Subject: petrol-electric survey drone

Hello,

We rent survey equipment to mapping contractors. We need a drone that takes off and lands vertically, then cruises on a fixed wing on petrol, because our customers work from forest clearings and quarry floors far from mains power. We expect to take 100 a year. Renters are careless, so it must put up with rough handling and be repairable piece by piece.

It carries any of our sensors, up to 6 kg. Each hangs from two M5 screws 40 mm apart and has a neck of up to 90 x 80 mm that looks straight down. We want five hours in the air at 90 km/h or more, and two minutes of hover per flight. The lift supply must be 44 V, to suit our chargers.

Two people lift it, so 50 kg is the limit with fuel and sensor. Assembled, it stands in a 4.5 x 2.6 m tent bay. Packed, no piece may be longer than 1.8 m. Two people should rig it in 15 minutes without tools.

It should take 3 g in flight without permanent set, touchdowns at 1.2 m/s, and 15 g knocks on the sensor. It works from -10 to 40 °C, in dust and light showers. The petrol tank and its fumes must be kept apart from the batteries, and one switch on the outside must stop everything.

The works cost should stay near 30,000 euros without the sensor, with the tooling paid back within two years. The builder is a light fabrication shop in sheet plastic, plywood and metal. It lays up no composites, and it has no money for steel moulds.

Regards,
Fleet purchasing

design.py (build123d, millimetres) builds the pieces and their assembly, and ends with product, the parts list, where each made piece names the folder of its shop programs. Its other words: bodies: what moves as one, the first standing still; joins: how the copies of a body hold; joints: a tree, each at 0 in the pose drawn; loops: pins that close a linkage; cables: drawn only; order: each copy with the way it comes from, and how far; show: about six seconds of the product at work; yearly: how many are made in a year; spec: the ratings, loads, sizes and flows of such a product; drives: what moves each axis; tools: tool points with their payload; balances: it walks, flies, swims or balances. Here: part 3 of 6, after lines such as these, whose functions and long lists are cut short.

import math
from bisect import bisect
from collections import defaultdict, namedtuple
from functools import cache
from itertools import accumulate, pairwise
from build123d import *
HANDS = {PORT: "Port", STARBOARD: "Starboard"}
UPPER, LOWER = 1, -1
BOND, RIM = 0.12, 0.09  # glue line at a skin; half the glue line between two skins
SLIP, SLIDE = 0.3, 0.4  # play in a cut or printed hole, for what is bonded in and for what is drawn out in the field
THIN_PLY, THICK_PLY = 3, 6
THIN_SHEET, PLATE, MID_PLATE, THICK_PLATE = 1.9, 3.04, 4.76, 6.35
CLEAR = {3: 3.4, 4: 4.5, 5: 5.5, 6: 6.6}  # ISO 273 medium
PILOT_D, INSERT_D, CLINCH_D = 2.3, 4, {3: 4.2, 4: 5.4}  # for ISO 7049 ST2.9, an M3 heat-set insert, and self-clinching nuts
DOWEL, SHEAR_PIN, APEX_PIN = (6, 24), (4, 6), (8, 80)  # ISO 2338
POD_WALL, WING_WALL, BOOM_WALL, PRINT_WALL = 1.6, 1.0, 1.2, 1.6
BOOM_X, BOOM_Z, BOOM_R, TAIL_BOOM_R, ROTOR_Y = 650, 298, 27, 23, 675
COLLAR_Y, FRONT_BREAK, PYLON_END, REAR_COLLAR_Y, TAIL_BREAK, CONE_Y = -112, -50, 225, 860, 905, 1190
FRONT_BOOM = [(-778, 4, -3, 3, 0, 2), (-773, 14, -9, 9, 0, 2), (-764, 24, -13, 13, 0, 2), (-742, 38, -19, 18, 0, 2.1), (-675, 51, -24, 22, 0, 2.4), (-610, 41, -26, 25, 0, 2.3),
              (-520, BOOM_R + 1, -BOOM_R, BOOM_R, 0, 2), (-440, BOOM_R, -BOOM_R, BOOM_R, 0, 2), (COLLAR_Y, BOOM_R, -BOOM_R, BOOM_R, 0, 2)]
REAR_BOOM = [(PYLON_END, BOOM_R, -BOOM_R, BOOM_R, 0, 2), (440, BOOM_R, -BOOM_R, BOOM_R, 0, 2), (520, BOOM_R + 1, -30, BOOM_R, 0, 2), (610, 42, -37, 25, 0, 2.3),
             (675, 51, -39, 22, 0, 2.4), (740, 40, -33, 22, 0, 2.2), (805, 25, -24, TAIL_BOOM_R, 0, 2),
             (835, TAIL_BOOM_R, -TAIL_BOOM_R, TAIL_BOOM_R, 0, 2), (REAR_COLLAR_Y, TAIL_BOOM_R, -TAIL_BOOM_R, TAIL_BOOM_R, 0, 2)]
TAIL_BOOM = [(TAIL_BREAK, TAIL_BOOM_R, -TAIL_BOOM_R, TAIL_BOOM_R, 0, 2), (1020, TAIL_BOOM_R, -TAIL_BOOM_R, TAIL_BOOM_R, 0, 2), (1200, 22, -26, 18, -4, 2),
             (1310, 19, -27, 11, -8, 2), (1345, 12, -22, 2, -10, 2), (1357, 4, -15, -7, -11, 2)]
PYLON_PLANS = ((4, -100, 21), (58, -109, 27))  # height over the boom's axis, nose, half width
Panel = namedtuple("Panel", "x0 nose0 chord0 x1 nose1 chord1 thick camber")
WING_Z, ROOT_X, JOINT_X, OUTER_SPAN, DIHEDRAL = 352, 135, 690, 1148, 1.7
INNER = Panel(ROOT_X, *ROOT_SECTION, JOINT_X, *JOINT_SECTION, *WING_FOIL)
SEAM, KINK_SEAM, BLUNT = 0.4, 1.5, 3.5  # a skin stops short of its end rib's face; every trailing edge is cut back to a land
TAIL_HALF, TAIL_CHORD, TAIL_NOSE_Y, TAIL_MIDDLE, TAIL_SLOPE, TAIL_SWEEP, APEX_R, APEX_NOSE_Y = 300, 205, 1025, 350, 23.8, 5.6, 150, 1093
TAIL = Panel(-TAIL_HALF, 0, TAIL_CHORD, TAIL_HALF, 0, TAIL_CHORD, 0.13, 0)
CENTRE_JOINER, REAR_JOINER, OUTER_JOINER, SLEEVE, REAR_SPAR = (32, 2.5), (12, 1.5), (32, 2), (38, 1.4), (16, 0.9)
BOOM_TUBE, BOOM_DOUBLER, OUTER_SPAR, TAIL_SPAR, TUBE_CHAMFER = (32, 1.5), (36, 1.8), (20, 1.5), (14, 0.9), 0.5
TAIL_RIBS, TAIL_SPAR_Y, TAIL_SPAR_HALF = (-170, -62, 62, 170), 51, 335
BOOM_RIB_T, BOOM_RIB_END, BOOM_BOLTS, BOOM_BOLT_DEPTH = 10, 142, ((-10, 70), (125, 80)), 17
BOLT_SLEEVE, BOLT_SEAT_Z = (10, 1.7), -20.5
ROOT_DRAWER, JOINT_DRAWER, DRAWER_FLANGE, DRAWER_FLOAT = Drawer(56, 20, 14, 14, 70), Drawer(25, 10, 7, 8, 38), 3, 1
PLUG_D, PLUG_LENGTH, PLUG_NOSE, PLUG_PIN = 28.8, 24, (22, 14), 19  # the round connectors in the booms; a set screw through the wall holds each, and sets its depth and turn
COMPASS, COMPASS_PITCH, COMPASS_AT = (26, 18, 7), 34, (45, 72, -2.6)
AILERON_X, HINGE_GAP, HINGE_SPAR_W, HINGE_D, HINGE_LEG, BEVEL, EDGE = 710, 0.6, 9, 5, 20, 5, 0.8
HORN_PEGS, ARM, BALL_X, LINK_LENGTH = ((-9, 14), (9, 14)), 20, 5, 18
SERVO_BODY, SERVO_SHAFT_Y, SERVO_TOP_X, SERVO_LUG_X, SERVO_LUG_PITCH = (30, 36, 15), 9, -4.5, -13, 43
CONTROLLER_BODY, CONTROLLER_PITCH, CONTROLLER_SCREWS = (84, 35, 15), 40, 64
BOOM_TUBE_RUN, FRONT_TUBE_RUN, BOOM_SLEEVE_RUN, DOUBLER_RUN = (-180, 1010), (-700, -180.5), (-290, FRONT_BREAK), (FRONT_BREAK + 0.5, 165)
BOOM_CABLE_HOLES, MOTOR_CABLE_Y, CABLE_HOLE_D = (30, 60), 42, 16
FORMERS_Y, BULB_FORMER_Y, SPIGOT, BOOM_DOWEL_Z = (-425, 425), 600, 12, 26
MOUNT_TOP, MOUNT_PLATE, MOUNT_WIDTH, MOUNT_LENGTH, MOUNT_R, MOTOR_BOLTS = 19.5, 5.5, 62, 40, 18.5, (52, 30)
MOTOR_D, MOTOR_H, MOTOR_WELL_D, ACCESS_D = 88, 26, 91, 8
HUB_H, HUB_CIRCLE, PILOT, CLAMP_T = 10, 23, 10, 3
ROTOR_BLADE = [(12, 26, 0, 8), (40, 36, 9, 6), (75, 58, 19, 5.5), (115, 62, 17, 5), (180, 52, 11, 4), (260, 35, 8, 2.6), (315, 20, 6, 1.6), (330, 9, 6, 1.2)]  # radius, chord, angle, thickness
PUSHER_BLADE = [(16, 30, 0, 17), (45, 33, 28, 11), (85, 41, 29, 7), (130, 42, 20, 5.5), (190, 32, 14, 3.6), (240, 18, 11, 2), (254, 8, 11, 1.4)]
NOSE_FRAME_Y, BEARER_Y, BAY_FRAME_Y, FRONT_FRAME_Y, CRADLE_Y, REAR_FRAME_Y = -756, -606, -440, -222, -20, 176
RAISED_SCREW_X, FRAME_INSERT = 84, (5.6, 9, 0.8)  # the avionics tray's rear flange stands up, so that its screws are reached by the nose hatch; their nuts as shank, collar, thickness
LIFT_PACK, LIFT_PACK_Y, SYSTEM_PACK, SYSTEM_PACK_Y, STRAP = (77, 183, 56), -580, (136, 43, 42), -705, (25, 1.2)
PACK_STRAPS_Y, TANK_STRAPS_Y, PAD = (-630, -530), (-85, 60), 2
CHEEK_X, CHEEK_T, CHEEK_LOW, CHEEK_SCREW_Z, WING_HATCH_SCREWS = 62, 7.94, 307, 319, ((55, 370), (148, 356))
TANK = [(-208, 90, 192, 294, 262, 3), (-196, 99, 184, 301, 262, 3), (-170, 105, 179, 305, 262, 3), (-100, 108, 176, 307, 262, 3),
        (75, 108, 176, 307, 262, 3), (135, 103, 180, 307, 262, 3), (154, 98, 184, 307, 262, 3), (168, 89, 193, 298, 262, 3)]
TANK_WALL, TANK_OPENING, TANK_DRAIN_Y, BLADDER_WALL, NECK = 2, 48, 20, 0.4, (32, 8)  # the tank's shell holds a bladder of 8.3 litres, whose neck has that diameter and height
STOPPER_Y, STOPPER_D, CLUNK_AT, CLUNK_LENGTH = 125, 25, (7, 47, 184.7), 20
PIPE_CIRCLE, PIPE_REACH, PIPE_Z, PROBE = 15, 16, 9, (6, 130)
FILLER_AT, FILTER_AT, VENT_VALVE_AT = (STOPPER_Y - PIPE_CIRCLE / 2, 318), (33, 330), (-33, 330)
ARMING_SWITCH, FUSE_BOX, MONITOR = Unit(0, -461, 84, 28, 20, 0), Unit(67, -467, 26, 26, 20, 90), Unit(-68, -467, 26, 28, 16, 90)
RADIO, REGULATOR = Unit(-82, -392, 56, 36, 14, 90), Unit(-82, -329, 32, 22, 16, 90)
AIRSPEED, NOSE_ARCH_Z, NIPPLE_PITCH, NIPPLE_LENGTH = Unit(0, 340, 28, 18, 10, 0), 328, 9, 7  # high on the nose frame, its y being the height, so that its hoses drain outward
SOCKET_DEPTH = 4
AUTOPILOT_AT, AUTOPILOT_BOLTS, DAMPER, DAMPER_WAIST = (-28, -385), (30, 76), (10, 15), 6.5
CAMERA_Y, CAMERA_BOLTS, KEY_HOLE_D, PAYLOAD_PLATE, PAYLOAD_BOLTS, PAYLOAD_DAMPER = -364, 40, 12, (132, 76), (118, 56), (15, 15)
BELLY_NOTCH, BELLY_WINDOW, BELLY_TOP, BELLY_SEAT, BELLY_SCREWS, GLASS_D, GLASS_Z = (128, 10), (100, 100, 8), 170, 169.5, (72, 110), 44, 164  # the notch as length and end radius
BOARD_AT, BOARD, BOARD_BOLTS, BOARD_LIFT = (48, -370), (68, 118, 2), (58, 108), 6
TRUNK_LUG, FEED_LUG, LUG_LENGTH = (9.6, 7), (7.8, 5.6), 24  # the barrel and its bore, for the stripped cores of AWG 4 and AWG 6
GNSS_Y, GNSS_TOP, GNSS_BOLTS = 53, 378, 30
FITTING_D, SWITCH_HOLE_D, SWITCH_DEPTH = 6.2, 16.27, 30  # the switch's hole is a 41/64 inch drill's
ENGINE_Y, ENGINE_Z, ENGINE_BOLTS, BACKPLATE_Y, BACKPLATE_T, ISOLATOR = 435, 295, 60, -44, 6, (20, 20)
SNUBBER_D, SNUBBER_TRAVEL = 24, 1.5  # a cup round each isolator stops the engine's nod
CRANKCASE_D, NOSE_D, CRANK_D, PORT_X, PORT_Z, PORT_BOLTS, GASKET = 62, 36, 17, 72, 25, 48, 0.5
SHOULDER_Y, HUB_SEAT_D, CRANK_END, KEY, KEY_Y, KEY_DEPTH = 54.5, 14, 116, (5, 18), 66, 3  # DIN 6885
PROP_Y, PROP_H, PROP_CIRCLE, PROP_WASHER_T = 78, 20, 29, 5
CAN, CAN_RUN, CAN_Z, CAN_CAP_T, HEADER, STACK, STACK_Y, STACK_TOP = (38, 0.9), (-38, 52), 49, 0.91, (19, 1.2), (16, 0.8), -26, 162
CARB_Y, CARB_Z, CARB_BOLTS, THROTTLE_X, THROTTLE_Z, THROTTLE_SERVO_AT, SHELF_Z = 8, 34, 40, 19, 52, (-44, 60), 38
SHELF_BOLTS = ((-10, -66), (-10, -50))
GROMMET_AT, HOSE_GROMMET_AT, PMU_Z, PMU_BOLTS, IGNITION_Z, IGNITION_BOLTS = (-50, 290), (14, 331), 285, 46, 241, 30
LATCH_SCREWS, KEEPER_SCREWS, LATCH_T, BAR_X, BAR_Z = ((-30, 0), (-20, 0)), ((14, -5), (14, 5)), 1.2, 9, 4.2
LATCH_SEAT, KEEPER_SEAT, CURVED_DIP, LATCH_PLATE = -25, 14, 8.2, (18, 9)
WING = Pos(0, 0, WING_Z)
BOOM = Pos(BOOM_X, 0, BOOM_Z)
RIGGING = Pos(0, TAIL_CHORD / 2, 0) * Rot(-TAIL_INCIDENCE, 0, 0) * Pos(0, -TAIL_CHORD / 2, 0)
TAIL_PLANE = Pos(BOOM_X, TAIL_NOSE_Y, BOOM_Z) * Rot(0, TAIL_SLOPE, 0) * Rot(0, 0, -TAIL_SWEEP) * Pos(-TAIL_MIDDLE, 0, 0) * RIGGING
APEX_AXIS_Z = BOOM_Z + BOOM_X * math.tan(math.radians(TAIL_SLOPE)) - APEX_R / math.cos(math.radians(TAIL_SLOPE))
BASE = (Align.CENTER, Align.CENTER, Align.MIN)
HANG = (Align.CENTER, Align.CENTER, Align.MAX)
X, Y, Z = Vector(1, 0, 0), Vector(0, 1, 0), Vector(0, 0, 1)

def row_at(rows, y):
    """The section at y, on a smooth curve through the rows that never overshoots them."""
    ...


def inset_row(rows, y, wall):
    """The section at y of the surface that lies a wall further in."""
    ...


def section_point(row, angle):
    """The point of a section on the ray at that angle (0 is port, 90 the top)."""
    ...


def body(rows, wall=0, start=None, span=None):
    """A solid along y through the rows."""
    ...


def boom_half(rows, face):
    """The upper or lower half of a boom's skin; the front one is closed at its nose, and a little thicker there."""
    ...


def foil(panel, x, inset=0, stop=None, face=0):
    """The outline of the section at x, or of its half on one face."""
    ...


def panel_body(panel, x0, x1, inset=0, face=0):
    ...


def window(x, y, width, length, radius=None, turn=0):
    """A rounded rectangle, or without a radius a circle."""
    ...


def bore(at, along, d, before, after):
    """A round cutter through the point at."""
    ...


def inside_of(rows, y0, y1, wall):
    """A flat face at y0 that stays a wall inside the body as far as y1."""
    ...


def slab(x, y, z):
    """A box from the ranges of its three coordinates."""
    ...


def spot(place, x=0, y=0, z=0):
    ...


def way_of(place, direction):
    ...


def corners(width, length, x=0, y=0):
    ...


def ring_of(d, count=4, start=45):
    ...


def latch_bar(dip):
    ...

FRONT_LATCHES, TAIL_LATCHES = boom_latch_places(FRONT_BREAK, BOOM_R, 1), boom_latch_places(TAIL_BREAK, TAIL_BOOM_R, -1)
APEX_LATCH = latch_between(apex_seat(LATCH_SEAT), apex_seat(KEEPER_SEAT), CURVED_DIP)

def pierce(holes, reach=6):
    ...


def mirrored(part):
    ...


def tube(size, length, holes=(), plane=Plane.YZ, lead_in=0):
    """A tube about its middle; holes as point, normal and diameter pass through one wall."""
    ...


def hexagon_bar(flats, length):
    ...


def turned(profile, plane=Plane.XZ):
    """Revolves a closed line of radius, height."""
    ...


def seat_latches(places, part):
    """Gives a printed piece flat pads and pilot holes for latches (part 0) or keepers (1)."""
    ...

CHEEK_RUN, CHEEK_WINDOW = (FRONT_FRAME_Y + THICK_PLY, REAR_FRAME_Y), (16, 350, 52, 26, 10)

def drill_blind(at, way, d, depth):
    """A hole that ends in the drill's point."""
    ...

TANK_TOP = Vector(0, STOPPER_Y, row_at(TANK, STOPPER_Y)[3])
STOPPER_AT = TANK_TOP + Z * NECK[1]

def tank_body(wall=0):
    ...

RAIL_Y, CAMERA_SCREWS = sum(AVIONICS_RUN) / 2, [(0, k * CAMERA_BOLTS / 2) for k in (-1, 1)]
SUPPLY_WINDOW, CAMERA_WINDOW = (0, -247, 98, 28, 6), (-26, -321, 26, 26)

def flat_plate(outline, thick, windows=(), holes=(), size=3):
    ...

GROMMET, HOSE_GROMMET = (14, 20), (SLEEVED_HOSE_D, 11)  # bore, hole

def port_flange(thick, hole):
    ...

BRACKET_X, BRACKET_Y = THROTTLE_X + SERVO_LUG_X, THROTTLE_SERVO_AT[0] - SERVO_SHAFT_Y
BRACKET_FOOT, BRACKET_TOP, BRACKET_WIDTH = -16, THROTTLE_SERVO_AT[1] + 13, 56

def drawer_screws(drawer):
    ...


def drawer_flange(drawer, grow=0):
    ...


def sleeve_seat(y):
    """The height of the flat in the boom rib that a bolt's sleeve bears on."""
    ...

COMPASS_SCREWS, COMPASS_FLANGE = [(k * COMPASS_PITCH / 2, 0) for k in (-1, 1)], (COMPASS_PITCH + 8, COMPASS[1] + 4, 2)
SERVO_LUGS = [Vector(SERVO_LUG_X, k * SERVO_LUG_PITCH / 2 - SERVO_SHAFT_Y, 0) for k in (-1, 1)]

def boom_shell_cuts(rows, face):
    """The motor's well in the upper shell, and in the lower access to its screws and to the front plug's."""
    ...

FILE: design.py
def boom_shell(rows, face):
    with BuildPart() as shell:
        add(boom_half(rows, face))
        for w in boom_shell_cuts(rows, face):
            extrude(window(*w), 60, both=True, mode=Mode.SUBTRACT)
    return shell.part


def make_front_boom_upper_shell():
    return boom_shell(FRONT_BOOM, UPPER)


def make_front_boom_lower_shell():
    return boom_shell(FRONT_BOOM, LOWER)


def make_rear_boom_upper_shell():
    return boom_shell(REAR_BOOM, UPPER)


def make_rear_boom_lower_shell():
    return boom_shell(REAR_BOOM, LOWER)


def former(rows, y):
    with BuildPart() as piece:
        extrude(Pos(0, -y, 0) * inside_of(rows, y, y + THIN_PLY, BOOM_WALL + BOND), THIN_PLY, dir=Y)
        pierce([(Vector(), Y, BOOM_TUBE[0] + SLIP)])
    return piece.part


def make_boom_former():
    return former(REAR_BOOM, FORMERS_Y[1])


def make_front_bulb_former():
    return former(FRONT_BOOM, -BULB_FORMER_Y)


def make_rear_bulb_former():
    return former(REAR_BOOM, BULB_FORMER_Y)


PYLON_HOLES = [*((y, 1, CABLE_HOLE_D) for y in BOOM_CABLE_HOLES), *((y, k, BOLT_SLEEVE[0] + 0.2) for y, _ in BOOM_BOLTS for k in (1, -1))]  # y, above or below, diameter
FRONT_PLUG_Y, TAIL_PLUG_Y = FRONT_TUBE_RUN[1], BOOM_TUBE_RUN[1] + 0.3
PLUG_SCREW_Y, PLUG_ACCESS_D = FRONT_PLUG_Y - PLUG_PIN, 5


def tube_holes(size, run, holes):
    """About the tube's middle."""
    return [(Vector(0, y - sum(run) / 2, k * size[0] / 2), Z * k, d) for y, k, d in holes]


def boom_tube_holes(run, motor_y):
    """Cable holes, the mount's pin, the connectors' screws, and on the long tube the pylon's bolts."""
    pins = [motor_y, *((FRONT_PLUG_Y + PLUG_PIN, TAIL_PLUG_Y - PLUG_PIN) if motor_y > 0 else (PLUG_SCREW_Y,))]
    holes = [(motor_y - math.copysign(MOTOR_CABLE_Y, motor_y), 1, CABLE_HOLE_D), *((y, -1, SHEAR_PIN[0] + 0.1) for y in pins), *PYLON_HOLES * (motor_y > 0)]
    return tube_holes(BOOM_TUBE, run, holes)


def make_boom_tube():
    return tube(BOOM_TUBE, BOOM_TUBE_RUN[1] - BOOM_TUBE_RUN[0], boom_tube_holes(BOOM_TUBE_RUN, ROTOR_Y), Plane.XZ, TUBE_CHAMFER)


def make_boom_doubler():
    """Bonded over the boom's tube, where the rotors bend it most and the pylon's holes weaken it."""
    return tube(BOOM_DOUBLER, DOUBLER_RUN[1] - DOUBLER_RUN[0], tube_holes(BOOM_DOUBLER, DOUBLER_RUN, PYLON_HOLES), Plane.XZ)


def make_front_boom_tube():
    return tube(BOOM_TUBE, FRONT_TUBE_RUN[1] - FRONT_TUBE_RUN[0], boom_tube_holes(FRONT_TUBE_RUN, -ROTOR_Y), Plane.XZ)


BOOM_SLEEVE_HOLES = tube_holes(SLEEVE, (BOOM_SLEEVE_RUN[0], BOOM_SLEEVE_RUN[1] - SEAM), [(PLUG_SCREW_Y, -1, PLUG_ACCESS_D)])


def make_boom_sleeve():
    return tube(SLEEVE, BOOM_SLEEVE_RUN[1] - BOOM_SLEEVE_RUN[0] - SEAM, BOOM_SLEEVE_HOLES, Plane.XZ)


MOUNT_FLAT = MOUNT_R - 0.3


def mount_blank():
    with BuildPart() as mount:
        with BuildSketch(Plane.XZ) as outline:
            with Locations((0, MOUNT_TOP - MOUNT_PLATE / 2)):
                Rectangle(MOUNT_WIDTH, MOUNT_PLATE)
            Circle(MOUNT_R)
            fillet(outline.vertices().filter_by(lambda v: abs(v.X) < MOUNT_R and v.Y > 1), 5)
            with Locations((0, -MOUNT_FLAT - 1)):
                Rectangle(20, 2, mode=Mode.SUBTRACT)
            Circle((BOOM_TUBE[0] + 0.15) / 2, mode=Mode.SUBTRACT)
        extrude(amount=MOUNT_LENGTH / 2, both=True)
    return mount.part


MOUNT_HOLES = [*((Vector(*at, MOUNT_TOP), Z, CLEAR[4]) for at in corners(*MOTOR_BOLTS)), (Vector(0, 0, -MOUNT_FLAT), -Z, SHEAR_PIN[0] + 0.1)]


def make_motor_mount():
    with BuildPart() as mount:
        add(mount_blank())
        pierce(MOUNT_HOLES, 7)
    return mount.part


def pylon_plan(z, nose, half, inset=0):
    length = PYLON_END - 4 - nose
    plan = Panel(0, nose, length, 1, nose, length, 2 * half / length, 0)
    return Pos(0, 0, z) * Rot(0, 90, 0) * foil(plan, 0, inset, nose + length - (8 if not inset else 40))


@cache
def pylon_fairing():
    """The port fairing and the boom under it, from the collar's nose to the pylon's end."""
    wing = BOOM.inverse() * WING * panel_body(INNER, BOOM_X - 40, BOOM_X + 40, face=LOWER)
    fin = Solid.make_loft([pylon_plan(*plan) for plan in PYLON_PLANS]) & slab((-50, 50), (COLLAR_Y, PYLON_END), (0, WING_Z - BOOM_Z - 1))
    return fin.cut(Pos(0, 0, -0.05) * wing).fuse(bore((0, COLLAR_Y + 0.2, 0), Y, 2 * BOOM_R, 0, PYLON_END - COLLAR_Y - 0.4))


def pylon_room():
    return Solid.make_loft([pylon_plan(*plan, 2) for plan in PYLON_PLANS]).fuse(bore((0, 0, 0), Y, 2 * BOOM_R - 4, 120, 300))


BOOM_DOWEL = Vector(0, FRONT_BREAK, BOOM_DOWEL_Z)  # keeps the front rotor upright


def dowel_holes(points, along, play):
    pierce([(at, along, DOWEL[0] + play) for at in points], DOWEL[1] / 2 + 1)


def spigot(y, way, radius):
    return bore((0, y, 0), Y * way, 2 * (radius - BOOM_WALL - 1.3 * BOND), 1, SPIGOT)


@cache
def make_port_boom_collar():
    with BuildPart() as collar:
        add(pylon_fairing())
        split(bisect_by=Plane.XZ.offset(-FRONT_BREAK), keep=Keep.TOP)
        add(spigot(COLLAR_Y, -1, BOOM_R))
        seat_latches([latch for latch, _ in FRONT_LATCHES], 0)
        pierce([(Vector(0, COLLAR_Y, 0), Y, SLEEVE[0] + SLIP)], 80)
        dowel_holes([BOOM_DOWEL], Y, SLIDE)
        add(bore((0, COLLAR_Y, 0), Y, 2 * BOOM_R - 7, SPIGOT, 24), mode=Mode.SUBTRACT)
        add(pylon_room() & slab((-17, 17), (COLLAR_Y + 16, FRONT_BREAK - 15), (-50, 32)), mode=Mode.SUBTRACT)
    return collar.part


def make_starboard_boom_collar():
    return mirrored(make_port_boom_collar())


def bolt_sleeve_length(n):
    """From the washer's seat to the rib, so that the bolt does not crush the pylon."""
    return round(WING_Z - BOOM_Z - BOLT_SEAT_Z + sleeve_seat(BOOM_BOLTS[n][0]), 1)


def make_front_bolt_sleeve():
    return tube(BOLT_SLEEVE, bolt_sleeve_length(0), plane=Plane.XY)


def make_rear_bolt_sleeve():
    return tube(BOLT_SLEEVE, bolt_sleeve_length(1), plane=Plane.XY)


@cache
def make_port_pylon():
    (front, _), (rear, _) = BOOM_BOLTS
    with BuildPart() as pylon:
        add(pylon_fairing())
        split(bisect_by=Plane.XZ.offset(-FRONT_BREAK), keep=Keep.BOTTOM)
        add(spigot(PYLON_END, 1, BOOM_R))
        seat_latches([keeper for _, keeper in FRONT_LATCHES], 1)
        for run in ((FRONT_BREAK + 19, front - 9), (front + 9, rear - 9), (rear + 9, PYLON_END - 4)):
            add(pylon_room() & slab((-50, 50), run, (-50, 80)), mode=Mode.SUBTRACT)
        add(bore((0, PYLON_END, 0), Y, 2 * BOOM_R - 7, 0, SPIGOT), mode=Mode.SUBTRACT)
        pierce([(Vector(), Y, BOOM_TUBE[0] + SLIP)], 300)
        pierce([(Vector(), Y, BOOM_DOUBLER[0] + SLIP)], DOUBLER_RUN[1])
        dowel_holes([BOOM_DOWEL], Y, SLIP)
        for y, _ in BOOM_BOLTS:
            add([bore((0, y, BOLT_SEAT_Z), Z, BOLT_SLEEVE[0] + SLIP, 0, 90), bore((0, y, BOLT_SEAT_Z), -Z, 13, 0, 10)], mode=Mode.SUBTRACT)
    return pylon.part


def make_starboard_pylon():
    return mirrored(make_port_pylon())


def make_rear_collar():
    with BuildPart() as collar:
        add(bore((0, TAIL_BREAK, 0), -Y, 2 * TAIL_BOOM_R, 0, TAIL_BREAK - REAR_COLLAR_Y - 0.2))
        add(spigot(REAR_COLLAR_Y, -1, TAIL_BOOM_R))
        seat_latches([keeper for _, keeper in TAIL_LATCHES], 1)
        pierce([(Vector(0, TAIL_BREAK, 0), Y, BOOM_TUBE[0] + SLIP)], 80)
        add(bore((0, REAR_COLLAR_Y, 0), Y, 2 * TAIL_BOOM_R - 7, SPIGOT, 24), mode=Mode.SUBTRACT)
    return collar.part


# Tail roots and apex

SOCKET_R, RELIEF_R = (BOOM_TUBE[0] + SLIDE) / 2, TAIL_BOOM_R - 2.5
TAIL_SOCKET = [(0, TAIL_BREAK), (SOCKET_R + 2.5, TAIL_BREAK), (SOCKET_R, TAIL_BREAK + 5), (SOCKET_R, TAIL_BREAK + 38), (RELIEF_R, TAIL_BREAK + 40),
               (RELIEF_R, TAIL_PLUG_Y - 26), (SOCKET_R, TAIL_PLUG_Y - 18), (SOCKET_R, TAIL_PLUG_Y), (0, TAIL_PLUG_Y)]  # two lands, each with a lead-in


def tail_foil(x, inset=0):
    return foil(TAIL, x, inset, TAIL_CHORD - (20 if inset else BLUNT))

@cache
def tail_boom():
    """The port tail boom with its stub of the tail plane, hollow behind its socket."""
    panel = BOOM.inverse() * TAIL_PLANE
    inboard = slab((-150, 0), (900, 1400), (-60, 120))
    stub, stub_room = (panel * Solid.make_loft([tail_foil(TAIL_HALF + back, inset), tail_foil(TAIL_HALF + 80, inset)], True) & inboard for back, inset in ((0, 0), (2, PRINT_WALL)))
    spar, way = spot(panel, TAIL_SPAR_HALF, TAIL_SPAR_Y), way_of(panel, X)
    web = panel * slab((TAIL_HALF, TAIL_SPAR_HALF + 4), (TAIL_SPAR_Y - 10, TAIL_SPAR_Y + 10), (-20, 20))
    with BuildPart() as boom:
        add([body(TAIL_BOOM), stub])
        add(body(TAIL_BOOM, PRINT_WALL, span=(BOOM_TUBE_RUN[1] + PLUG_LENGTH, TAIL_BOOM[-1][0] - 8)).cut(web), mode=Mode.SUBTRACT)
        add(stub_room.cut(web, slab((-150, 10), (900, 1045), (-60, 120))), mode=Mode.SUBTRACT)
        add(bore(spar, way, TAIL_SPAR[0] + SLIP, 50, 0.5), mode=Mode.SUBTRACT)
        pierce([(spot(panel, TAIL_HALF, TAIL_SPAR_Y + 40), way, 14)], 4)
        seat_latches([latch for latch, _ in TAIL_LATCHES], 0)
        add(turned(TAIL_SOCKET, Plane.XY), mode=Mode.SUBTRACT)
        pierce([(Vector(0, BOOM_TUBE_RUN[1], 0), Y, PLUG_D + SLIP)], PLUG_LENGTH + 1)
        pierce([(Vector(0, TAIL_PLUG_Y + PLUG_PIN, -TAIL_BOOM_R), Z, SHEAR_PIN[0] + SLIP)], 12)
    return boom.part


@cache
def make_port_tail_root():
    with BuildPart() as root:
        add(tail_boom())
        split(bisect_by=Plane.XZ.offset(-CONE_Y), keep=Keep.TOP)
    return root.part


def make_starboard_tail_root():
    return mirrored(make_port_tail_root())


@cache
def make_port_tail_cone():
    # Printed apart from the tail root, which fills the printer
    middle = row_at(TAIL_BOOM, CONE_Y)[4]
    with BuildPart() as cone:
        add(tail_boom())
        split(bisect_by=Plane.XZ.offset(-CONE_Y), keep=Keep.BOTTOM)
        add([bore((0, CONE_Y, middle), Y, 42, 0, 3), bore((0, CONE_Y, middle), Y, 40, SPIGOT, 0)])
        pierce([(Vector(0, CONE_Y, middle), Y, 36)], SPIGOT + 1)
    return cone.part


def make_starboard_tail_cone():
    return mirrored(make_port_tail_cone())


# Two long pins carry the tail's bending moment across the apex, and the latch only keeps the halves together; they are bonded into the port half
# while both halves are joined, so that they line up with the close holes of the other
APEX_PINS = [spot(Pos(0, APEX_NOSE_Y, APEX_AXIS_Z + APEX_R) * RIGGING, 0, y, -3) for y in (31, 108)]
APEX_PIN_DEPTH, APEX_PIN_PLAY, APEX_BOSS = APEX_PIN[1] / 2 + 1, 0.1, (45, 18)  # a boss as length and width


def apex_loft(inset):
    bend = [Pos(0, APEX_NOSE_Y - a / 8, APEX_AXIS_Z) * Rot(0, a, 0) * Pos(0, 0, APEX_R) * RIGGING * tail_foil(0, inset) for a in (15, 7.5, 0)]
    return Solid.make_loft([TAIL_PLANE * tail_foil(-TAIL_HALF, inset), *bend])


@cache
def apex_half():
    spar, way = spot(TAIL_PLANE, -TAIL_SPAR_HALF, TAIL_SPAR_Y), way_of(TAIL_PLANE, X)
    bosses = [slab((0, APEX_BOSS[0]), (p.Y - APEX_BOSS[1] / 2, p.Y + APEX_BOSS[1] / 2), (400, 700)) for p in APEX_PINS]
    with BuildPart() as apex:
        add(apex_loft(0))
        for run in ((-50, TAIL_SPAR_Y - 10), (TAIL_SPAR_Y + 10, 250)):
            room = apex_loft(PRINT_WALL) & TAIL_PLANE * slab((-500, -TAIL_HALF - 2), run, (-60, 60))
            add(room & slab((16, 200), (1000, 1400), (400, 700)).cut(*bosses), mode=Mode.SUBTRACT)
        add(bore(spar, way, TAIL_SPAR[0] + SLIP, 0.5, 50), mode=Mode.SUBTRACT)
        pierce([(spot(TAIL_PLANE, -TAIL_HALF, TAIL_SPAR_Y + y), way, 10) for y in (-24, 24, 80)], 4)
    return apex.part


def make_port_apex():
    with BuildPart() as apex:
        add(apex_half())
        seat_latches(APEX_LATCH[:1], 0)
        pierce([(at, X, APEX_PIN[0] + SLIP) for at in APEX_PINS], APEX_PIN_DEPTH)
    return apex.part


def make_starboard_apex():
    with BuildPart() as apex:
        add(apex_half().mirror(Plane.YZ))
        seat_latches(APEX_LATCH[1:], 1)
        for at in APEX_PINS:
            drill_blind(at, -X, APEX_PIN[0] + APEX_PIN_PLAY, APEX_PIN_DEPTH)
            add(Solid.make_cone(APEX_PIN[0] / 2 + 1, APEX_PIN[0] / 2, 1, Plane(at, z_dir=-X)), mode=Mode.SUBTRACT)  # lead-in
    return apex.part


# Standard parts

CAP_HEADS = {3: (5.5, 3, 2.5), 4: (7, 4, 3), 5: (8.5, 5, 4), 6: (10, 6, 5)}  # ISO 4762: head, height, key
BUTTON_HEADS = {3: (5.7, 1.65, 2), 4: (7.6, 2.2, 2.5), 5: (9.5, 2.75, 3)}  # ISO 7380
LOCK_NUTS = {3: (5.5, 2.4, 4), 4: (7, 3.2, 5), 5: (8, 4.7, 6.2), 10: (16, 8.4, 11.4)}  # ISO 10511: across flats, hexagon, height
WASHERS, WEDGE_WASHER = {4: (4.3, 9, 0.8), 5: (5.3, 10, 1), 6: (6.4, 12, 1.6)}, (4.4, 7.6, 1.8)  # ISO 7089; DIN 25201
CLINCH_NUTS = {3: (6.3, 1.5), 4: (7.9, 2)}  # body, height


def shank(d, length):
    return [(0, -length), (0.38 * d, -length), (d / 2, 0.12 * d - length), (d / 2, 0)]


def socket_screw(d, length, head, high, key):
    with BuildPart() as screw:
        add(turned([*shank(d, length), *head, (0, high)]))
        with BuildSketch(Plane.XY.offset(high)):
            RegularPolygon(key / 2, 6, major_radius=False)
        extrude(amount=-0.55 * high, mode=Mode.SUBTRACT)
    return screw.part


def make_cap_screw(d, length):
    across, high, key = CAP_HEADS[d]
    return socket_screw(d, length, [(across / 2, 0), (across / 2, 0.9 * high), (0.45 * across, high)], high, key)


def make_button_screw(d, length):
    across, high, key = BUTTON_HEADS[d]
    return socket_screw(d, length, [(across / 2, 0), (across / 2, 0.15 * high), (0.455 * across, 0.4 * high), (0.24 * across, high)], high, key)


def make_set_screw(length):
    with BuildPart() as screw:
        add(turned([*shank(4, length), (0, 0)]))
        with BuildSketch():
            RegularPolygon(1, 6, major_radius=False)
        extrude(amount=-2.3, mode=Mode.SUBTRACT)
    return screw.part


def make_tapping_screw(length):
    with BuildPart() as screw:
        add(turned([(0, -length), (0.3, -length), (1.45, 2.3 - length), (1.45, 0), (2.75, 0), (2.75, 1.4), (1.8, 2.4), (0, 2.4)]))
        with Locations((0, 0, 2.4)):
            for turn in (0, 90):
                Box(3, 0.7, 1.3, rotation=(0, 0, turn), align=HANG, mode=Mode.SUBTRACT)
    return screw.part


def make_lock_nut(d):
    flats, hexagon, high = LOCK_NUTS[d]
    with BuildPart() as nut:
        with BuildSketch():
            RegularPolygon(flats / 2, 6, major_radius=False)
        extrude(amount=hexagon)
        Cylinder(0.46 * flats, high, align=BASE)
        Hole(d / 2)
    return nut.part


def plain_ring(hole, across, thick):
    return turned([(hole / 2, 0), (across / 2, 0), (across / 2, thick), (hole / 2, thick)])


def make_washer(d):
    return plain_ring(*WASHERS[d])


def make_wedge_washer():
    return plain_ring(*WEDGE_WASHER)


def make_insert():
    return turned([(1.5, -6), (INSERT_D / 2, -6), (INSERT_D / 2, 0), (1.5, 0)])


def make_frame_insert():
    shank_d, collar, thick = FRAME_INSERT
    return turned([(2, -THICK_PLY), (shank_d / 2, -THICK_PLY), (shank_d / 2, 0), (collar / 2, 0), (collar / 2, thick), (2, thick)])


def make_pushrod(length):
    return turned([*shank(3, length), (0, 0)])


def make_dowel(d, length):
    return turned([(0, 0), (0.4 * d, 0), (d / 2, 0.1 * d), (d / 2, length - 0.1 * d), (0.4 * d, length), (0, length)])


def thin_nut(d, flats, high):
    with BuildPart() as nut:
        with BuildSketch():
            RegularPolygon(flats / 2, 6, major_radius=False)
            Circle(d / 2, mode=Mode.SUBTRACT)
        extrude(amount=high)
    return nut.part


def make_switch_nut():
    return thin_nut(16, 19, 3)


def make_filter_nut():
    return thin_nut(10, 16, 5)


def make_clinch_nut(d):
    across, high = CLINCH_NUTS[d]
    return turned([(d / 2, -0.9), (CLINCH_D[d] / 2, -0.9), (CLINCH_D[d] / 2, 0), (across / 2, 0), (across / 2, high), (d / 2, high)])


# Bought units

def draw_latch(dip):
    """Closed, with its lever past centre; on a curved skin the loop dips to its keeper."""
    pivot, bar = Vector(LATCH_SEAT, 0, BAR_Z), latch_bar(dip)
    with BuildPart() as latch:
        add([slab((-36, -7), (-7, 7), (0, LATCH_T)), slab((-41, -8), (-7, 7), (6, 7))])
        add([slab((-34, -8), side, (LATCH_T, 6)) for side in ((-7, -5.8), (5.8, 7))])
        for k in (-1, 1):
            add([bore(pivot + Y * (k * 6), Y * k, 3, 0, 4), bore(pivot + Y * (k * 8.5), bar - pivot, 1.8, 0, (bar - pivot).length)])
        add(bore(bar, Y, 2, 9.8, 9.8))
        for at in LATCH_SCREWS:
            add([bore(Vector(*at), Z, 3.2, 1, 2), bore(Vector(*at, 5), Z, 7, 0, 3)], mode=Mode.SUBTRACT)
    return latch.part


def make_draw_latch():
    return draw_latch(0)


def make_curved_draw_latch():
    return draw_latch(CURVED_DIP)


def make_latch_keeper():
    with BuildPart() as keeper:
        add([slab((6.5, 19), (-9.5, 9.5), (0, LATCH_T)), slab((6.5, BAR_X - 1), (-6, 6), (0, 8)), slab((6.5, BAR_X + 0.6), (-6, 6), (6.8, 8))])
        pierce([(Vector(*at), Z, 3.2) for at in KEEPER_SCREWS])
    return keeper.part


def drawer_nose(drawer, play):
    """Wider above than below, so that it mates one way only."""
    with BuildSketch() as outline:
        Trapezoid(drawer.width - 4 + 2 * play, drawer.height - 3 + 2 * play, 80, rotation=180)
        fillet(outline.vertices(), 1.5 + play)
    return outline.sketch


def drawer_half(drawer, plug):
    """A plug lies toward -z of the joint and a socket toward +z; the holes of their flanges hold floating bushes."""
    way, screws = -Z if plug else Z, drawer_screws(drawer)
    with BuildPart() as half:
        extrude(Pos(way * 0.1) * window(0, 0, drawer.width, drawer.height, 2), THICK_PLY + DRAWER_FLANGE + drawer.back - 0.1, dir=way)
        extrude(Pos(way * THICK_PLY) * window(0, 0, *drawer_flange(drawer)), DRAWER_FLANGE, dir=-way)
        if plug:
            extrude(Pos(way * 0.1) * drawer_nose(drawer, 0), drawer.nose, dir=Z)
            chamfer(half.edges().group_by(Axis.Z)[-1], 1.2)
        else:
            extrude(drawer_nose(drawer, 0.15), drawer.nose + 0.5, mode=Mode.SUBTRACT)
        pierce([(Vector(*at), Z, CLEAR[3]) for at in screws], 12)
    return half.part


def make_plug():
    return drawer_half(ROOT_DRAWER, True)


def make_socket():
    return drawer_half(ROOT_DRAWER, False)


def make_joint_plug():
    return drawer_half(JOINT_DRAWER, True)


def make_joint_socket():
    return drawer_half(JOINT_DRAWER, False)


PLUG_PIN_END = BOOM_TUBE[0] / 2 - SHEAR_PIN[1] - 0.3


def make_boom_plug():
    r, long = PLUG_NOSE[0] / 2, PLUG_NOSE[1]
    with BuildPart() as plug:
        add(turned([(0, -PLUG_LENGTH), (PLUG_D / 2, -PLUG_LENGTH), (PLUG_D / 2, 0), (r, 0), (r, long - 2), (r - 1.2, long), (0, long)]))
        with BuildSketch(Plane.XZ.offset(1 - r)):
            Polygon((-1.5, 0), (1.5, 0), (1.5, long - 6), (0, long - 3), (-1.5, long - 6), align=None)  # key
        extrude(amount=-2.5)
        add(bore((0, PLUG_PIN_END, -PLUG_PIN), Y, 4, 0, 10), mode=Mode.SUBTRACT)
    return plug.part


def make_boom_socket():
    r, deep = PLUG_NOSE[0] / 2 + 0.2, PLUG_NOSE[1] + 0.5
    with BuildPart() as socket:
        add(turned([(0, PLUG_LENGTH), (PLUG_D / 2, PLUG_LENGTH), (PLUG_D / 2, 0.2), (r + 0.8, 0.2), (r, 1.5), (r, deep), (0, deep)]))
        add([slab((-2, 2), (r - 1, r + 1.7), (0, deep)), bore((0, PLUG_PIN_END, PLUG_PIN), Y, 4, 0, 10)], mode=Mode.SUBTRACT)
    return socket.part


def make_tail_plug():
    return make_boom_plug()


def make_tail_socket():
    return make_boom_socket()


def make_motor_stator():
    with BuildPart() as stator:
        add(turned([(5.05, 0), (MOTOR_D / 2 - 1, 0), (MOTOR_D / 2, 1), (MOTOR_D / 2, 7), (38.5, 7), (38.5, 19), (5.05, 19)]))
        with PolarLocations(MOTOR_D / 2, 12):
            with Locations((0, 0, 4)):
                Box(8, 14, 3, mode=Mode.SUBTRACT)
        with PolarLocations(30, 24):
            with Locations((0, 0, 9)):
                Box(18, 1.6, 12, align=BASE, mode=Mode.SUBTRACT)
        with Locations(*corners(*MOTOR_BOLTS)):
            Cylinder(2, 7, align=BASE, mode=Mode.SUBTRACT)
    return stator.part


def make_motor_bell():
    r = MOTOR_D / 2
    with BuildPart() as bell:
        add(turned([(0, 2), (5, 2), (5, 19.1), (17, 19.1), (17, 20.5), (39, 20.5), (39, 7.8), (r - 1, 7.8), (r - 1, 20), (r - 5, 23), (17, 24), (17, MOTOR_H),
                    (PILOT / 2, MOTOR_H), (PILOT / 2, MOTOR_H + HUB_H + 2), (0, MOTOR_H + HUB_H + 2)]))
        with PolarLocations(28, 6):
            Cylinder(8.5, 2 * MOTOR_H, mode=Mode.SUBTRACT)
        with Locations(*(Vector(*at, MOTOR_H) for at in ring_of(HUB_CIRCLE))):
            Cylinder(2, 6.5, align=HANG, mode=Mode.SUBTRACT)
    return bell.part


def blade_section(radius, chord, angle, thick):
    return Pos(radius, 0, 0) * Rot(-angle, 0, 0) * foil(Panel(0, -0.42 * chord, chord, 1, -0.42 * chord, chord, thick / chord, 0.02), 0, stop=0.55 * chord)


def propeller(rows, hub_d, high, circle, size):
    """Turns clockwise, seen from the side that it pulls toward (+z)."""
    blade = Pos(0, 0, high / 2) * Solid.make_loft([blade_section(*row) for row in rows])
    with BuildPart() as prop:
        Cylinder(hub_d / 2, high, align=BASE)
        add([blade, Rot(0, 0, 180) * blade])
        add([bore((0, 0, high), Z, hub_d + 2, 0, 10), bore((0, 0, 0), -Z, hub_d + 2, 0, 10)], mode=Mode.SUBTRACT)
        pierce([(Vector(), Z, PILOT + 0.1), *((Vector(*at), Z, CLEAR[size]) for at in ring_of(circle))], 30)
    return prop.part


@cache
def make_clockwise_rotor():
    return propeller(ROTOR_BLADE, 38, HUB_H, HUB_CIRCLE, 4)


def make_anticlockwise_rotor():
    return mirrored(make_clockwise_rotor())


def make_pusher_propeller():
    return propeller(PUSHER_BLADE, 46, PROP_H, PROP_CIRCLE, 5)


def make_controller():
    with BuildPart() as controller:
        extrude(window(0, 0, *CONTROLLER_BODY[:2], 3), CONTROLLER_BODY[2])
        with GridLocations(CONTROLLER_SCREWS, 0, 2, 1):
            Cylinder(1.5, 6, align=BASE, mode=Mode.SUBTRACT)
    return controller.part


def make_servo():
    deep, long, thick = SERVO_BODY
    with BuildPart() as servo:
        with Locations((SERVO_TOP_X - deep / 2, -SERVO_SHAFT_Y)):
            Box(deep, long, thick)
        with Locations((SERVO_LUG_X + 1, -SERVO_SHAFT_Y)):
            Box(2, SERVO_LUG_PITCH + 6, thick - 1)
        add(bore((SERVO_TOP_X, 0, 0), X, 11, 0, 2))
        pierce([*((p, X, 3.2) for p in SERVO_LUGS), (Vector(SERVO_TOP_X, 0, 0), X, 6.1)], 7)
    return servo.part


def output_arm(shaft_d, shaft_length):
    with BuildPart() as arm:
        with BuildSketch(Plane.YZ):
            Circle(5)
            with Locations((0, -ARM / 2)):
                SlotCenterToCenter(ARM, 7, rotation=90)
            add(window(0, -ARM, 3, 3), mode=Mode.SUBTRACT)
        extrude(amount=1.5, both=True)
        add(bore((0, 0, 0), -X, shaft_d, 0, shaft_length))
    return arm.part


def make_servo_arm():
    return output_arm(6, 11.4)


def make_throttle_lever():
    return output_arm(5, THROTTLE_X + 13)


def make_link_ball():
    with BuildPart() as ball:
        Sphere(3.2)
        add(bore((0, 0, 0), X, 4.8, BALL_X - 1.5, BALL_X - 1.5))
        pierce([(Vector(), X, 3.1)])
    return ball.part


def make_ball_link():
    with BuildPart() as link:
        add([bore((0, 0, 0), X, 9, 1.8, 1.8), bore((0, 3.6, 0), Y, 5.4, 0, LINK_LENGTH - 3.6)])
        Sphere(3.25, mode=Mode.SUBTRACT)
        add(bore((0, LINK_LENGTH, 0), -Y, 3, 0, 11), mode=Mode.SUBTRACT)
    return link.part


def make_hinge_fork():
    with BuildPart() as fork:
        add([bore((0, -2.6, 0), -Y, HINGE_D - 0.2, 0, HINGE_SPAR_W + 2), slab((-1.7, 1.7), (-3, 1.1), (-1.1, 1.1))])
        add(slab((-0.8, 0.8), (-2.6, 2), (-2, 2)), mode=Mode.SUBTRACT)
        add(bore((0, 0, 0), X, 1.2, 1, 1))
    return fork.part


def make_hinge_tongue():
    with BuildPart() as tongue:
        add([bore((0, 2.6, 0), Y, HINGE_D - 0.2, 0, HINGE_LEG - 2.6), slab((-0.75, 0.75), (0, 3), (-1.2, 1.2)), bore((0, 0, 0), X, 3.6, 0.75, 0.75)])
        pierce([(Vector(), X, 1.26)])
    return tongue.part


FUEL_INLET = Vector(11, CARB_Y - 22, CARB_Z + 11)  # faces forward, between the mufflers
CARB_SCREWS = [(0, CARB_Y + k * CARB_BOLTS / 2) for k in (-1, 1)]
PORT_SCREWS = [(h * PORT_X + k * PORT_BOLTS / 2, 0) for h in HANDS for k in (-1, 1)]
ENGINE_THREADS = [*(Vector(*at, CARB_Z) for at in CARB_SCREWS), *(Vector(*at, PORT_Z) for at in PORT_SCREWS), *(Vector(*at, SHELF_Z) for at in SHELF_BOLTS)]


def make_engine():
    with BuildPart() as engine:
        add([bore((0, 0, 0), X, 38, 0, 112), slab((42, 103), (-14, 14), (0, PORT_Z)), bore((112, 0, 0), X, 15, 0, 12), bore((120, 0, 0), X, 21, 0, 21)])
        for x in range(46, 112, 6):
            extrude(Plane.YZ.offset(x) * window(0, 0, 60, 47, 9), 2)
        add(bore((131, 0, 0), (-0.2, -1, -0.3), 11, 0, 26))  # plug cap
        mirror(about=Plane.YZ)
        add(turned([(0, BACKPLATE_Y), (CRANKCASE_D / 2, BACKPLATE_Y), (CRANKCASE_D / 2, 24), (NOSE_D / 2 + 4, 36), (NOSE_D / 2, 36), (NOSE_D / 2, 54),
                    (CRANK_D / 2 + 0.03, 54), (CRANK_D / 2 + 0.03, 19.9), (0, 19.9)], Plane.XY))
        extrude(Plane.XZ.offset(-BACKPLATE_Y) * window(0, 0, 2 * SHELF_Z, 2 * SHELF_Z, 8), -BACKPLATE_T)
        add([slab((-15, 15), (-18, 34), (15, CARB_Z)), slab((BRACKET_FOOT, BRACKET_X), (-74, BACKPLATE_Y + 1), (SHELF_Z - 8, SHELF_Z))])
        pierce([(Vector(x, BACKPLATE_Y, z), Y, CLEAR[5]) for x, z in corners(ENGINE_BOLTS, ENGINE_BOLTS)], 7)
        pierce([(p, Z, 4) for p in ENGINE_THREADS], 8)
        pierce([(Vector(h * PORT_X, 0, PORT_Z), Z, 16) for h in HANDS] + [(Vector(0, CARB_Y, CARB_Z), Z, 16)], 8)
    return engine.part


def parallel_key(rise):
    with BuildPart() as key:
        with BuildSketch(Plane.XY.offset(HUB_SEAT_D / 2 - KEY_DEPTH)):
            with Locations((0, KEY_Y)):
                SlotOverall(KEY[1], KEY[0], rotation=90)
        extrude(amount=rise)
    return key.part


def make_key():
    return parallel_key(KEY[0])


def make_crankshaft():
    with BuildPart() as crank:
        add(turned([(0, 20), (CRANK_D / 2, 20), (CRANK_D / 2, SHOULDER_Y), (HUB_SEAT_D / 2, SHOULDER_Y), (HUB_SEAT_D / 2, PROP_Y - 1), (PILOT / 2, PROP_Y - 1),
                    (PILOT / 2, CRANK_END - 1), (PILOT / 2 - 1, CRANK_END), (0, CRANK_END)], Plane.XY))
        add(parallel_key(2 * KEY[0]), mode=Mode.SUBTRACT)
    return crank.part


def make_alternator_stator():
    seat = (NOSE_D - 0.05) / 2  # steel pressed on aluminium, which grips harder when hot
    return turned([(seat, 36), (35, 36), (35, 54), (seat, 54)], Plane.XY)


def make_alternator_rotor():
    seat = (HUB_SEAT_D + 0.02) / 2
    with BuildPart() as rotor:
        add(turned([(35.6, 38), (41, 38), (41, 58), (23, 61), (23, PROP_Y), (seat, PROP_Y), (seat, SHOULDER_Y), (35.6, SHOULDER_Y)], Plane.XY))
        add(slab((-KEY[0] / 2 - 0.01, KEY[0] / 2 + 0.01), (SHOULDER_Y, PROP_Y), (0, HUB_SEAT_D / 2 - KEY_DEPTH + KEY[0] + 0.3)), mode=Mode.SUBTRACT)
        pierce([(Vector(x, PROP_Y, z), Y, 5) for x, z in ring_of(PROP_CIRCLE)], 14)
        pierce([(Vector(x, 58, z), Y, 9) for x, z in ring_of(59, 8)])
    return rotor.part


def make_exhaust_gasket():
    return port_flange(GASKET, HEADER[0] - 2)


def make_carburettor():
    with BuildPart() as carb:
        extrude(Pos(0, 0, CARB_Z) * window(0, CARB_Y, 24, CARB_BOLTS + 11, 5), 4)
        extrude(Pos(0, 0, CARB_Z) * window(0, CARB_Y, 30, 27, 3), 30)
        add(Pos(0, CARB_Y, CARB_Z + 30) * turned([(0, 0), (11, 0), (11, 3), (14, 4), (14, 9), (9, 13), (0, 14)]))  # air filter
        add([bore((-15, CARB_Y + k * 6, CARB_Z + 10), -X, 4, 0, 8) for k in (-1, 1)])  # needles
        add([bore((0, CARB_Y, THROTTLE_Z), X, 9, 0, THROTTLE_X - 1.7), bore(FUEL_INLET, Y, 4.4, 0, 9)])
        pierce([(Vector(*at, CARB_Z), Z, CLEAR[4]) for at in CARB_SCREWS])
        add([bore((0, CARB_Y, THROTTLE_Z), X, 5.06, 13.1, 20), bore(FUEL_INLET, Y, 3, 0, 12)], mode=Mode.SUBTRACT)
    return carb.part


def make_isolator():
    (d, long), plate, cup = ISOLATOR, 3, SNUBBER_D / 2
    floor, lid = plate + 0.8, long - plate - 0.8
    rim = lid - SNUBBER_TRAVEL
    with BuildPart() as isolator:
        add(turned([(0, -10), (2.5, -10), (2.5, plate), (cup, plate), (cup, rim), (cup - 0.8, rim), (cup - 0.8, floor), (d / 2 - 0.6, floor), (d / 2 - 1.5, long / 2), (d / 2 - 0.6, lid),
                    (cup, lid), (cup, long - plate), (2.5, long - plate), (2.5, long + 10), (0, long + 10)]))
        add([Pos(0, 0, z) * hexagon_bar(d - 1, plate) for z in (0, long - plate)])  # a spanner holds each end, so that the rubber is not twisted
    return isolator.part


def make_damper():
    """A waisted column of gel between two caps: an M3 stud below, an M3 hole on top."""
    (d, long), waist = DAMPER, DAMPER_WAIST / 2
    return turned([(0, -5), (1.5, -5), (1.5, 0), (d / 2, 0), (d / 2, 1), (waist, 3), (waist, long - 7), (d / 2, long - 5), (d / 2, long), (1.5, long), (1.5, long - 4.5), (0, long - 4.5)])


def make_payload_damper():
    d, long = PAYLOAD_DAMPER
    return turned([(0, 6), (2, 6), (2, 0), (d / 2, 0), (d / 2, long), (2, long), (2, long - 6), (0, long - 6)])


def make_board_spacer():
    """An M3 stud below, an M3 hole on top."""
    return turned([(0, -5), (1.5, -5), (1.5, 0), (2.75, 0), (2.75, BOARD_LIFT), (1.5, BOARD_LIFT), (1.5, BOARD_LIFT - 5.5), (0, BOARD_LIFT - 5.5)])


def eared_box(unit):
    with BuildPart() as box:
        extrude(window(0, 0, unit.width, unit.length, 2), unit.height)
        extrude(window(0, 0, unit.width + 14, 10, 3), 2)
        with GridLocations(unit.width + 7, 0, 2, 1):
            Hole(CLEAR[3] / 2)
        with Locations((0, 0, unit.height)):
            Box(unit.width - 8, 8, SOCKET_DEPTH, align=HANG, mode=Mode.SUBTRACT)  # row of keyed sockets
    return box.part


def make_arming_switch():
    return eared_box(ARMING_SWITCH)


def make_fuse_box():
    return eared_box(FUSE_BOX)


def make_battery_monitor():
    return eared_box(MONITOR)


def make_compass():
    with BuildPart() as compass:
        add(flat_plate((*COMPASS_FLANGE[:2], 1), COMPASS_FLANGE[2], holes=COMPASS_SCREWS, size=CLEAR[3]))
        extrude(window(0, 0, *COMPASS[:2], 2), COMPASS_FLANGE[2] + COMPASS[2])
    return compass.part


def make_stop_switch():
    with BuildPart() as switch:
        add(turned([(0, -24), (7, -24), (7, -12), (8, -12), (8, 0), (9, 0), (9, 1), (8, 1.8), (6.2, 1.8), (6.2, 1.2), (0, 1.2)]))
        add(slab((-4, 4), (-0.4, 0.4), (-SWITCH_DEPTH, -24)))
    return switch.part


def make_radio():
    return eared_box(RADIO)


NIPPLES = [Vector(k * NIPPLE_PITCH, -AIRSPEED.length / 2 - NIPPLE_LENGTH, AIRSPEED.height / 2) for k in (-1, 0, 1)]  # static, pitot, static


def make_airspeed_sensor():
    with BuildPart() as sensor:
        add(eared_box(AIRSPEED))
        add([bore(at, Y, 3, 0, NIPPLE_LENGTH + 1) for at in NIPPLES])
        add([bore(at, Y, 1.5, 0, NIPPLE_LENGTH) for at in NIPPLES], mode=Mode.SUBTRACT)
    return sensor.part


def make_static_port():
    return turned([(0.5, -12), (1.5, -12), (1.5, -4), (3, -4), (3, 0), (4.5, 0), (4.5, 0.2), (3.5, 0.5), (0.5, 0.5)])


def make_backup_regulator():
    return eared_box(REGULATOR)


def make_autopilot():
    with BuildPart() as autopilot:
        add(flat_plate((44, AUTOPILOT_BOLTS[1] + 9, 4), 2, holes=corners(*AUTOPILOT_BOLTS), size=CLEAR[3]))
        extrude(window(0, 0, 44, 66, 4), 16)
        extrude(window(0, -12, 36, 36, 4), 28)
        with Locations((0, 20, 16)):
            with GridLocations(13, 8, 3, 3):
                Box(10, 4.5, 8, mode=Mode.SUBTRACT)
    return autopilot.part


def make_camera():
    with BuildPart() as camera:
        extrude(window(0, 0, 96, 60, 6), -65)
        add(turned([(0, -60), (24, -60), (24, -75), (20, -77), (20, -89), (17, -89), (17, -87), (0, -86)]))
        pierce([(Vector(*at), Z, 5) for at in CAMERA_SCREWS], 8)
    return camera.part


def make_camera_glass():
    return turned([(0, 0), (GLASS_D / 2, 0), (GLASS_D / 2, 2), (0, 2)])


def make_satellite_receiver():
    with BuildPart() as receiver:
        add(turned([(0, 0), (22, 0), (24, -2), (24, -15), (0, -15)]))
        pierce([(Vector(k * GNSS_BOLTS / 2, 0, 0), Z, 3) for k in (-1, 1)], 7)
    return receiver.part


def screwed_box(width, length, high, pitch):
    with BuildPart() as box:
        extrude(window(0, 0, width, length, 3), high)
        with GridLocations(pitch, 0, 2, 1):
            Cylinder(2, 7, align=BASE, mode=Mode.SUBTRACT)
    return box.part


def make_power_unit():
    return screwed_box(66, 46, 80, PMU_BOLTS)


def make_ignition_box():
    return screwed_box(56, 22, 26, IGNITION_BOLTS)


def pack(size):
    with BuildPart() as cells:
        Box(*size, align=BASE)
        fillet(cells.edges(), 3)
    return cells.part


def make_lift_battery():
    return pack(LIFT_PACK)


def make_system_battery():
    return pack(SYSTEM_PACK)


def strap_round(outline):
    """A closed band on the outline, which lies across y."""
    with BuildPart() as strap:
        with BuildSketch(Plane.XZ):
            add(Face(outline.outer_wire().offset_2d(STRAP[1])))
            add(outline, mode=Mode.SUBTRACT)
        extrude(amount=STRAP[0] / 2, both=True)
    return strap.part


def pack_strap(half, foot, high):
    with BuildSketch() as outline:
        Polygon((-foot, -THIN_SHEET), (foot, -THIN_SHEET), (foot, 0), (half, 1), (half, PAD + high), (-half, PAD + high), (-half, 1), (-foot, 0), align=None)
    return strap_round(outline.face())


def make_lift_battery_strap():
    return pack_strap(LIFT_PACK[0] + 0.1, LIFT_PACK[0], LIFT_PACK[2])


def make_system_battery_strap():
    return pack_strap(SYSTEM_PACK[1] / 2 + 0.1, SYSTEM_PACK[1] / 2, SYSTEM_PACK[2])


def make_tank_strap():
    """Round the tank, and through both cheeks."""
    row = inset_row(TANK, CRADLE_Y, -BOND)
    edge, top = CHEEK_X + CHEEK_T / 2 + 0.1, CHEEK_LOW + 8.6
    with BuildSketch() as outline:
        with BuildLine():
            belly = Spline([(p.X, p.Z) for p in (section_point(row, a) for a in range(144, 397, 9))])
            Polyline(belly @ 1, (edge + 4, top), (-edge - 4, top), belly @ 0)
        make_face()
    return strap_round(outline.face())


def make_fuel_bladder():
    """Rolled up, it passes the tank's opening and the wing hatch; its grooved neck sits in the opening, and hook-and-loop patches hold it spread."""
    groove, (neck_d, high) = TANK_OPENING / 2, NECK
    with BuildPart() as bladder:
        add(tank_body(TANK_WALL + SLIP))
        add(tank_body(TANK_WALL + SLIP + BLADDER_WALL), mode=Mode.SUBTRACT)
        add(Pos(TANK_TOP) * turned([(0, -4), (groove, -4), (groove, 0), (groove + 4, 0), (groove + 4, 2), (neck_d / 2, 2), (neck_d / 2, high), (0, high)]))
        pierce([(TANK_TOP, Z, STOPPER_D)], high + 1)
    return bladder.part


STOPPER_PIPES = [(X, X, FILTER_AT[1] - STOPPER_AT.Z), (-X, -X, PIPE_Z), (-Y, -X, PIPE_Z)]  # pickup, vent and filler: the side that each rises on, the way that it turns, and at what height
PIPE_ENDS = [side * (PIPE_CIRCLE / 2) + way * (PIPE_REACH - side.dot(way) * PIPE_CIRCLE / 2) + Z * z for side, way, z in STOPPER_PIPES]
PROBE_AT, PROBE_HEAD, PICKUP_AT = Y * (PIPE_CIRCLE / 2), (9, 8), STOPPER_AT + X * (PIPE_CIRCLE / 2) - Z * 12


def make_tank_stopper():
    """Its underside is level with the bladder's roof, so that the vent draws from the highest point."""
    swollen = 28 / 2  # as its screw would spread it without the bladder's neck, which squeezes it by a tenth
    with BuildPart() as stopper:
        add(turned([(0, -12), (STOPPER_D / 2, -12), (swollen, -9), (swollen, 0.7), (17, 0.7), (17, 5), (0, 5)]))
        for (side, way, z), end in zip(STOPPER_PIPES, PIPE_ENDS):
            elbow = side * (PIPE_CIRCLE / 2) + Z * z
            add([bore(elbow, Z, 6, z - 4, 3), bore(elbow, way, 4.4, 0, (end - elbow).length)])
            add([bore(elbow, Z, 3.4, z + 13, 1.8), bore(elbow, way, 3, 0, (end - elbow).length)], mode=Mode.SUBTRACT)
        pierce([(PROBE_AT, Z, PROBE[0])], 13)
    return stopper.part


def make_level_probe():
    (d, long), (head_d, head) = PROBE, PROBE_HEAD
    return turned([(0, -long), (d / 2, -long), (d / 2, 5), (head_d / 2, 5), (head_d / 2, 5 + head), (0, 5 + head)])


def make_fuelling_valve():
    return turned([(1.5, -20), (2.2, -20), (2.2, -12), (5, -12), (5, 0), (8, 0), (8, 1.5), (7, 2.5), (3, 2.5), (3, -6), (1.5, -7)])


def make_clunk():
    return turned([(1.5, 0), (5, 0), (6, 1), (6, 13), (2.2, 15), (2.2, CLUNK_LENGTH), (1.5, CLUNK_LENGTH)])


def make_fuel_filter():
    """Its body stays in the frame, and its cap and screen unscrew under the wing hatch"""
    return turned([(1.5, -24), (2.2, -24), (2.2, -16), (5, -16), (5, 0), (8, 0), (8, 16), (2.2, 18), (2.2, 26), (1.5, 26)])

VENT_INLET = Vector(0, STOPPER_AT.Z + PIPE_Z - VENT_VALVE_AT[1], 26)


def make_vent_valve():
    """Air passes both ways; petrol lifts the float in its upright bowl, and shuts it."""
    bowl = Vector(0, 0, 11)
    with BuildPart() as valve:
        add(turned([(0, -24), (2.2, -24), (2.2, -16), (5, -16), (5, 0), (8, 0), (8, 3), (5, 3), (5, bowl.Z), (0, bowl.Z)]))
        add([bore(bowl, Y, 14, 11, 11), bore(VENT_INLET, -Z, 4.4, 0, 12)])
        add([bore(bowl, -Z, 3, 0, 35), bore(bowl, Y, 10, 9, 9), bore(VENT_INLET, -Z, 3, 0, VENT_INLET.Z - bowl.Z)], mode=Mode.SUBTRACT)
    return valve.part


def grommet(bore_d, hole):
    r, lip = hole / 2, hole / 2 + 1
    return turned([(bore_d / 2, -PLATE - 2), (lip, -PLATE - 2), (lip, -PLATE), (r, -PLATE), (r, 0), (lip, 0), (lip, 2), (bore_d / 2, 2)])


def make_grommet():
    return grommet(*GROMMET)


def make_hose_grommet():
    return grommet(*HOSE_GROMMET)


def edging(opening, thick):
    """A U strip round a window in a plate of that thickness, about the window's middle."""
    def outline(grow):
        return window(0, 0, opening[2] + 2 * grow, opening[3] + 2 * grow, *(radius + grow for radius in opening[4:]))
    with BuildPart() as strip:
        extrude(outline(1), thick / 2 + 1, both=True)
        extrude(outline(2) - outline(0), thick / 2, both=True, mode=Mode.SUBTRACT)
        extrude(outline(-1.2), thick + 1, both=True, mode=Mode.SUBTRACT)
    return strip.part


def make_cheek_edging():
    return edging(CHEEK_WINDOW, CHEEK_T)


def make_tray_edging():
    return edging(SUPPLY_WINDOW, THIN_SHEET)


def make_tray_grommet():
    return edging(CAMERA_WINDOW, THIN_SHEET)


def make_cable_bush():
    r = (CABLE_HOLE_D - 0.1) / 2
    return turned([(r - 0.6, -5.5), (r, -5.5), (r, 0), (r + 1.5, 0), (r + 1.5, 1), (r - 0.6, 1)])


def stemmed(head):
    return turned([(0, -6), (3, -6), (3, 0), *head])


def make_beacon():
    return stemmed([(11, 0), (11, 5), (10, 10), (6, 14), (0, 15)])


def make_antenna():
    return stemmed([(13, 0), (13, 5), (10, 9), (0, 10)])


def make_tank_vent():
    return turned([(1.5, -12), (2.2, -12), (2.2, -5), (3, -5), (3, 0), (5, 0), (5, 2), (2.2, 3), (2.2, 7), (1.5, 7)])


def crimp_lug(barrel, core):
    with BuildPart() as lug:
        extrude(window(0, 4, 12, 18, 4), 1.5)
        add(bore((0, LUG_LENGTH, barrel / 2), -Y, barrel, 0, 15))
        add(slab((-3, 3), (8, 12), (0, 2)))
        pierce([(Vector(), Z, 5.3)])
        add(bore((0, LUG_LENGTH, barrel / 2), -Y, core, 0, 12), mode=Mode.SUBTRACT)
    return lug.part


def make_cable_lug():
    return crimp_lug(*TRUNK_LUG)


def make_feed_lug():
    return crimp_lug(*FEED_LUG)


# Assembly: where each copy goes, what it is joined to, and in which order

placed, bodies, joins, joints, loops, drives, order = defaultdict(list), {"airframe": []}, [], [], [], [], []


def listed(vector):
    return [round(v, 4) + 0.0 for v in vector]


def place_copy(name, place, body=None):
    placed[name].append(place)
    copy = f"{name}-{len(placed[name])}"
    if body:
        bodies.setdefault(body, []).append(copy)
    return copy


def step(steps, copies, way=None, travel=40, **more):
    steps.append({"put": copies, **({"from": listed(Vector(way).normalized()), "travel": travel} if way else {}), **more})


def fit(steps, name, place, way=None, travel=40, body=None, **joined):
    """Puts one copy in from that way; joined gives, for each kind of join, the copies that it is joined to."""
    copy = place_copy(name, place, body)
    joins.extend([copy, other, kind] for kind, others in joined.items() for other in others)
    step(steps, [copy], way, travel)
    return copy


def fit_group(steps, name, group, way, travel):
    steps.append({"group": name, "steps": group})
    step(steps, ["@" + name], way, travel)


def fasten(steps, name, frame, points, body=None, travel=30):
    """Screws, nuts or posts at points of a frame, all from its +z."""
    step(steps, copies := [place_copy(name, frame * Pos(*p), body) for p in points], way_of(frame, Z), travel)
    return copies
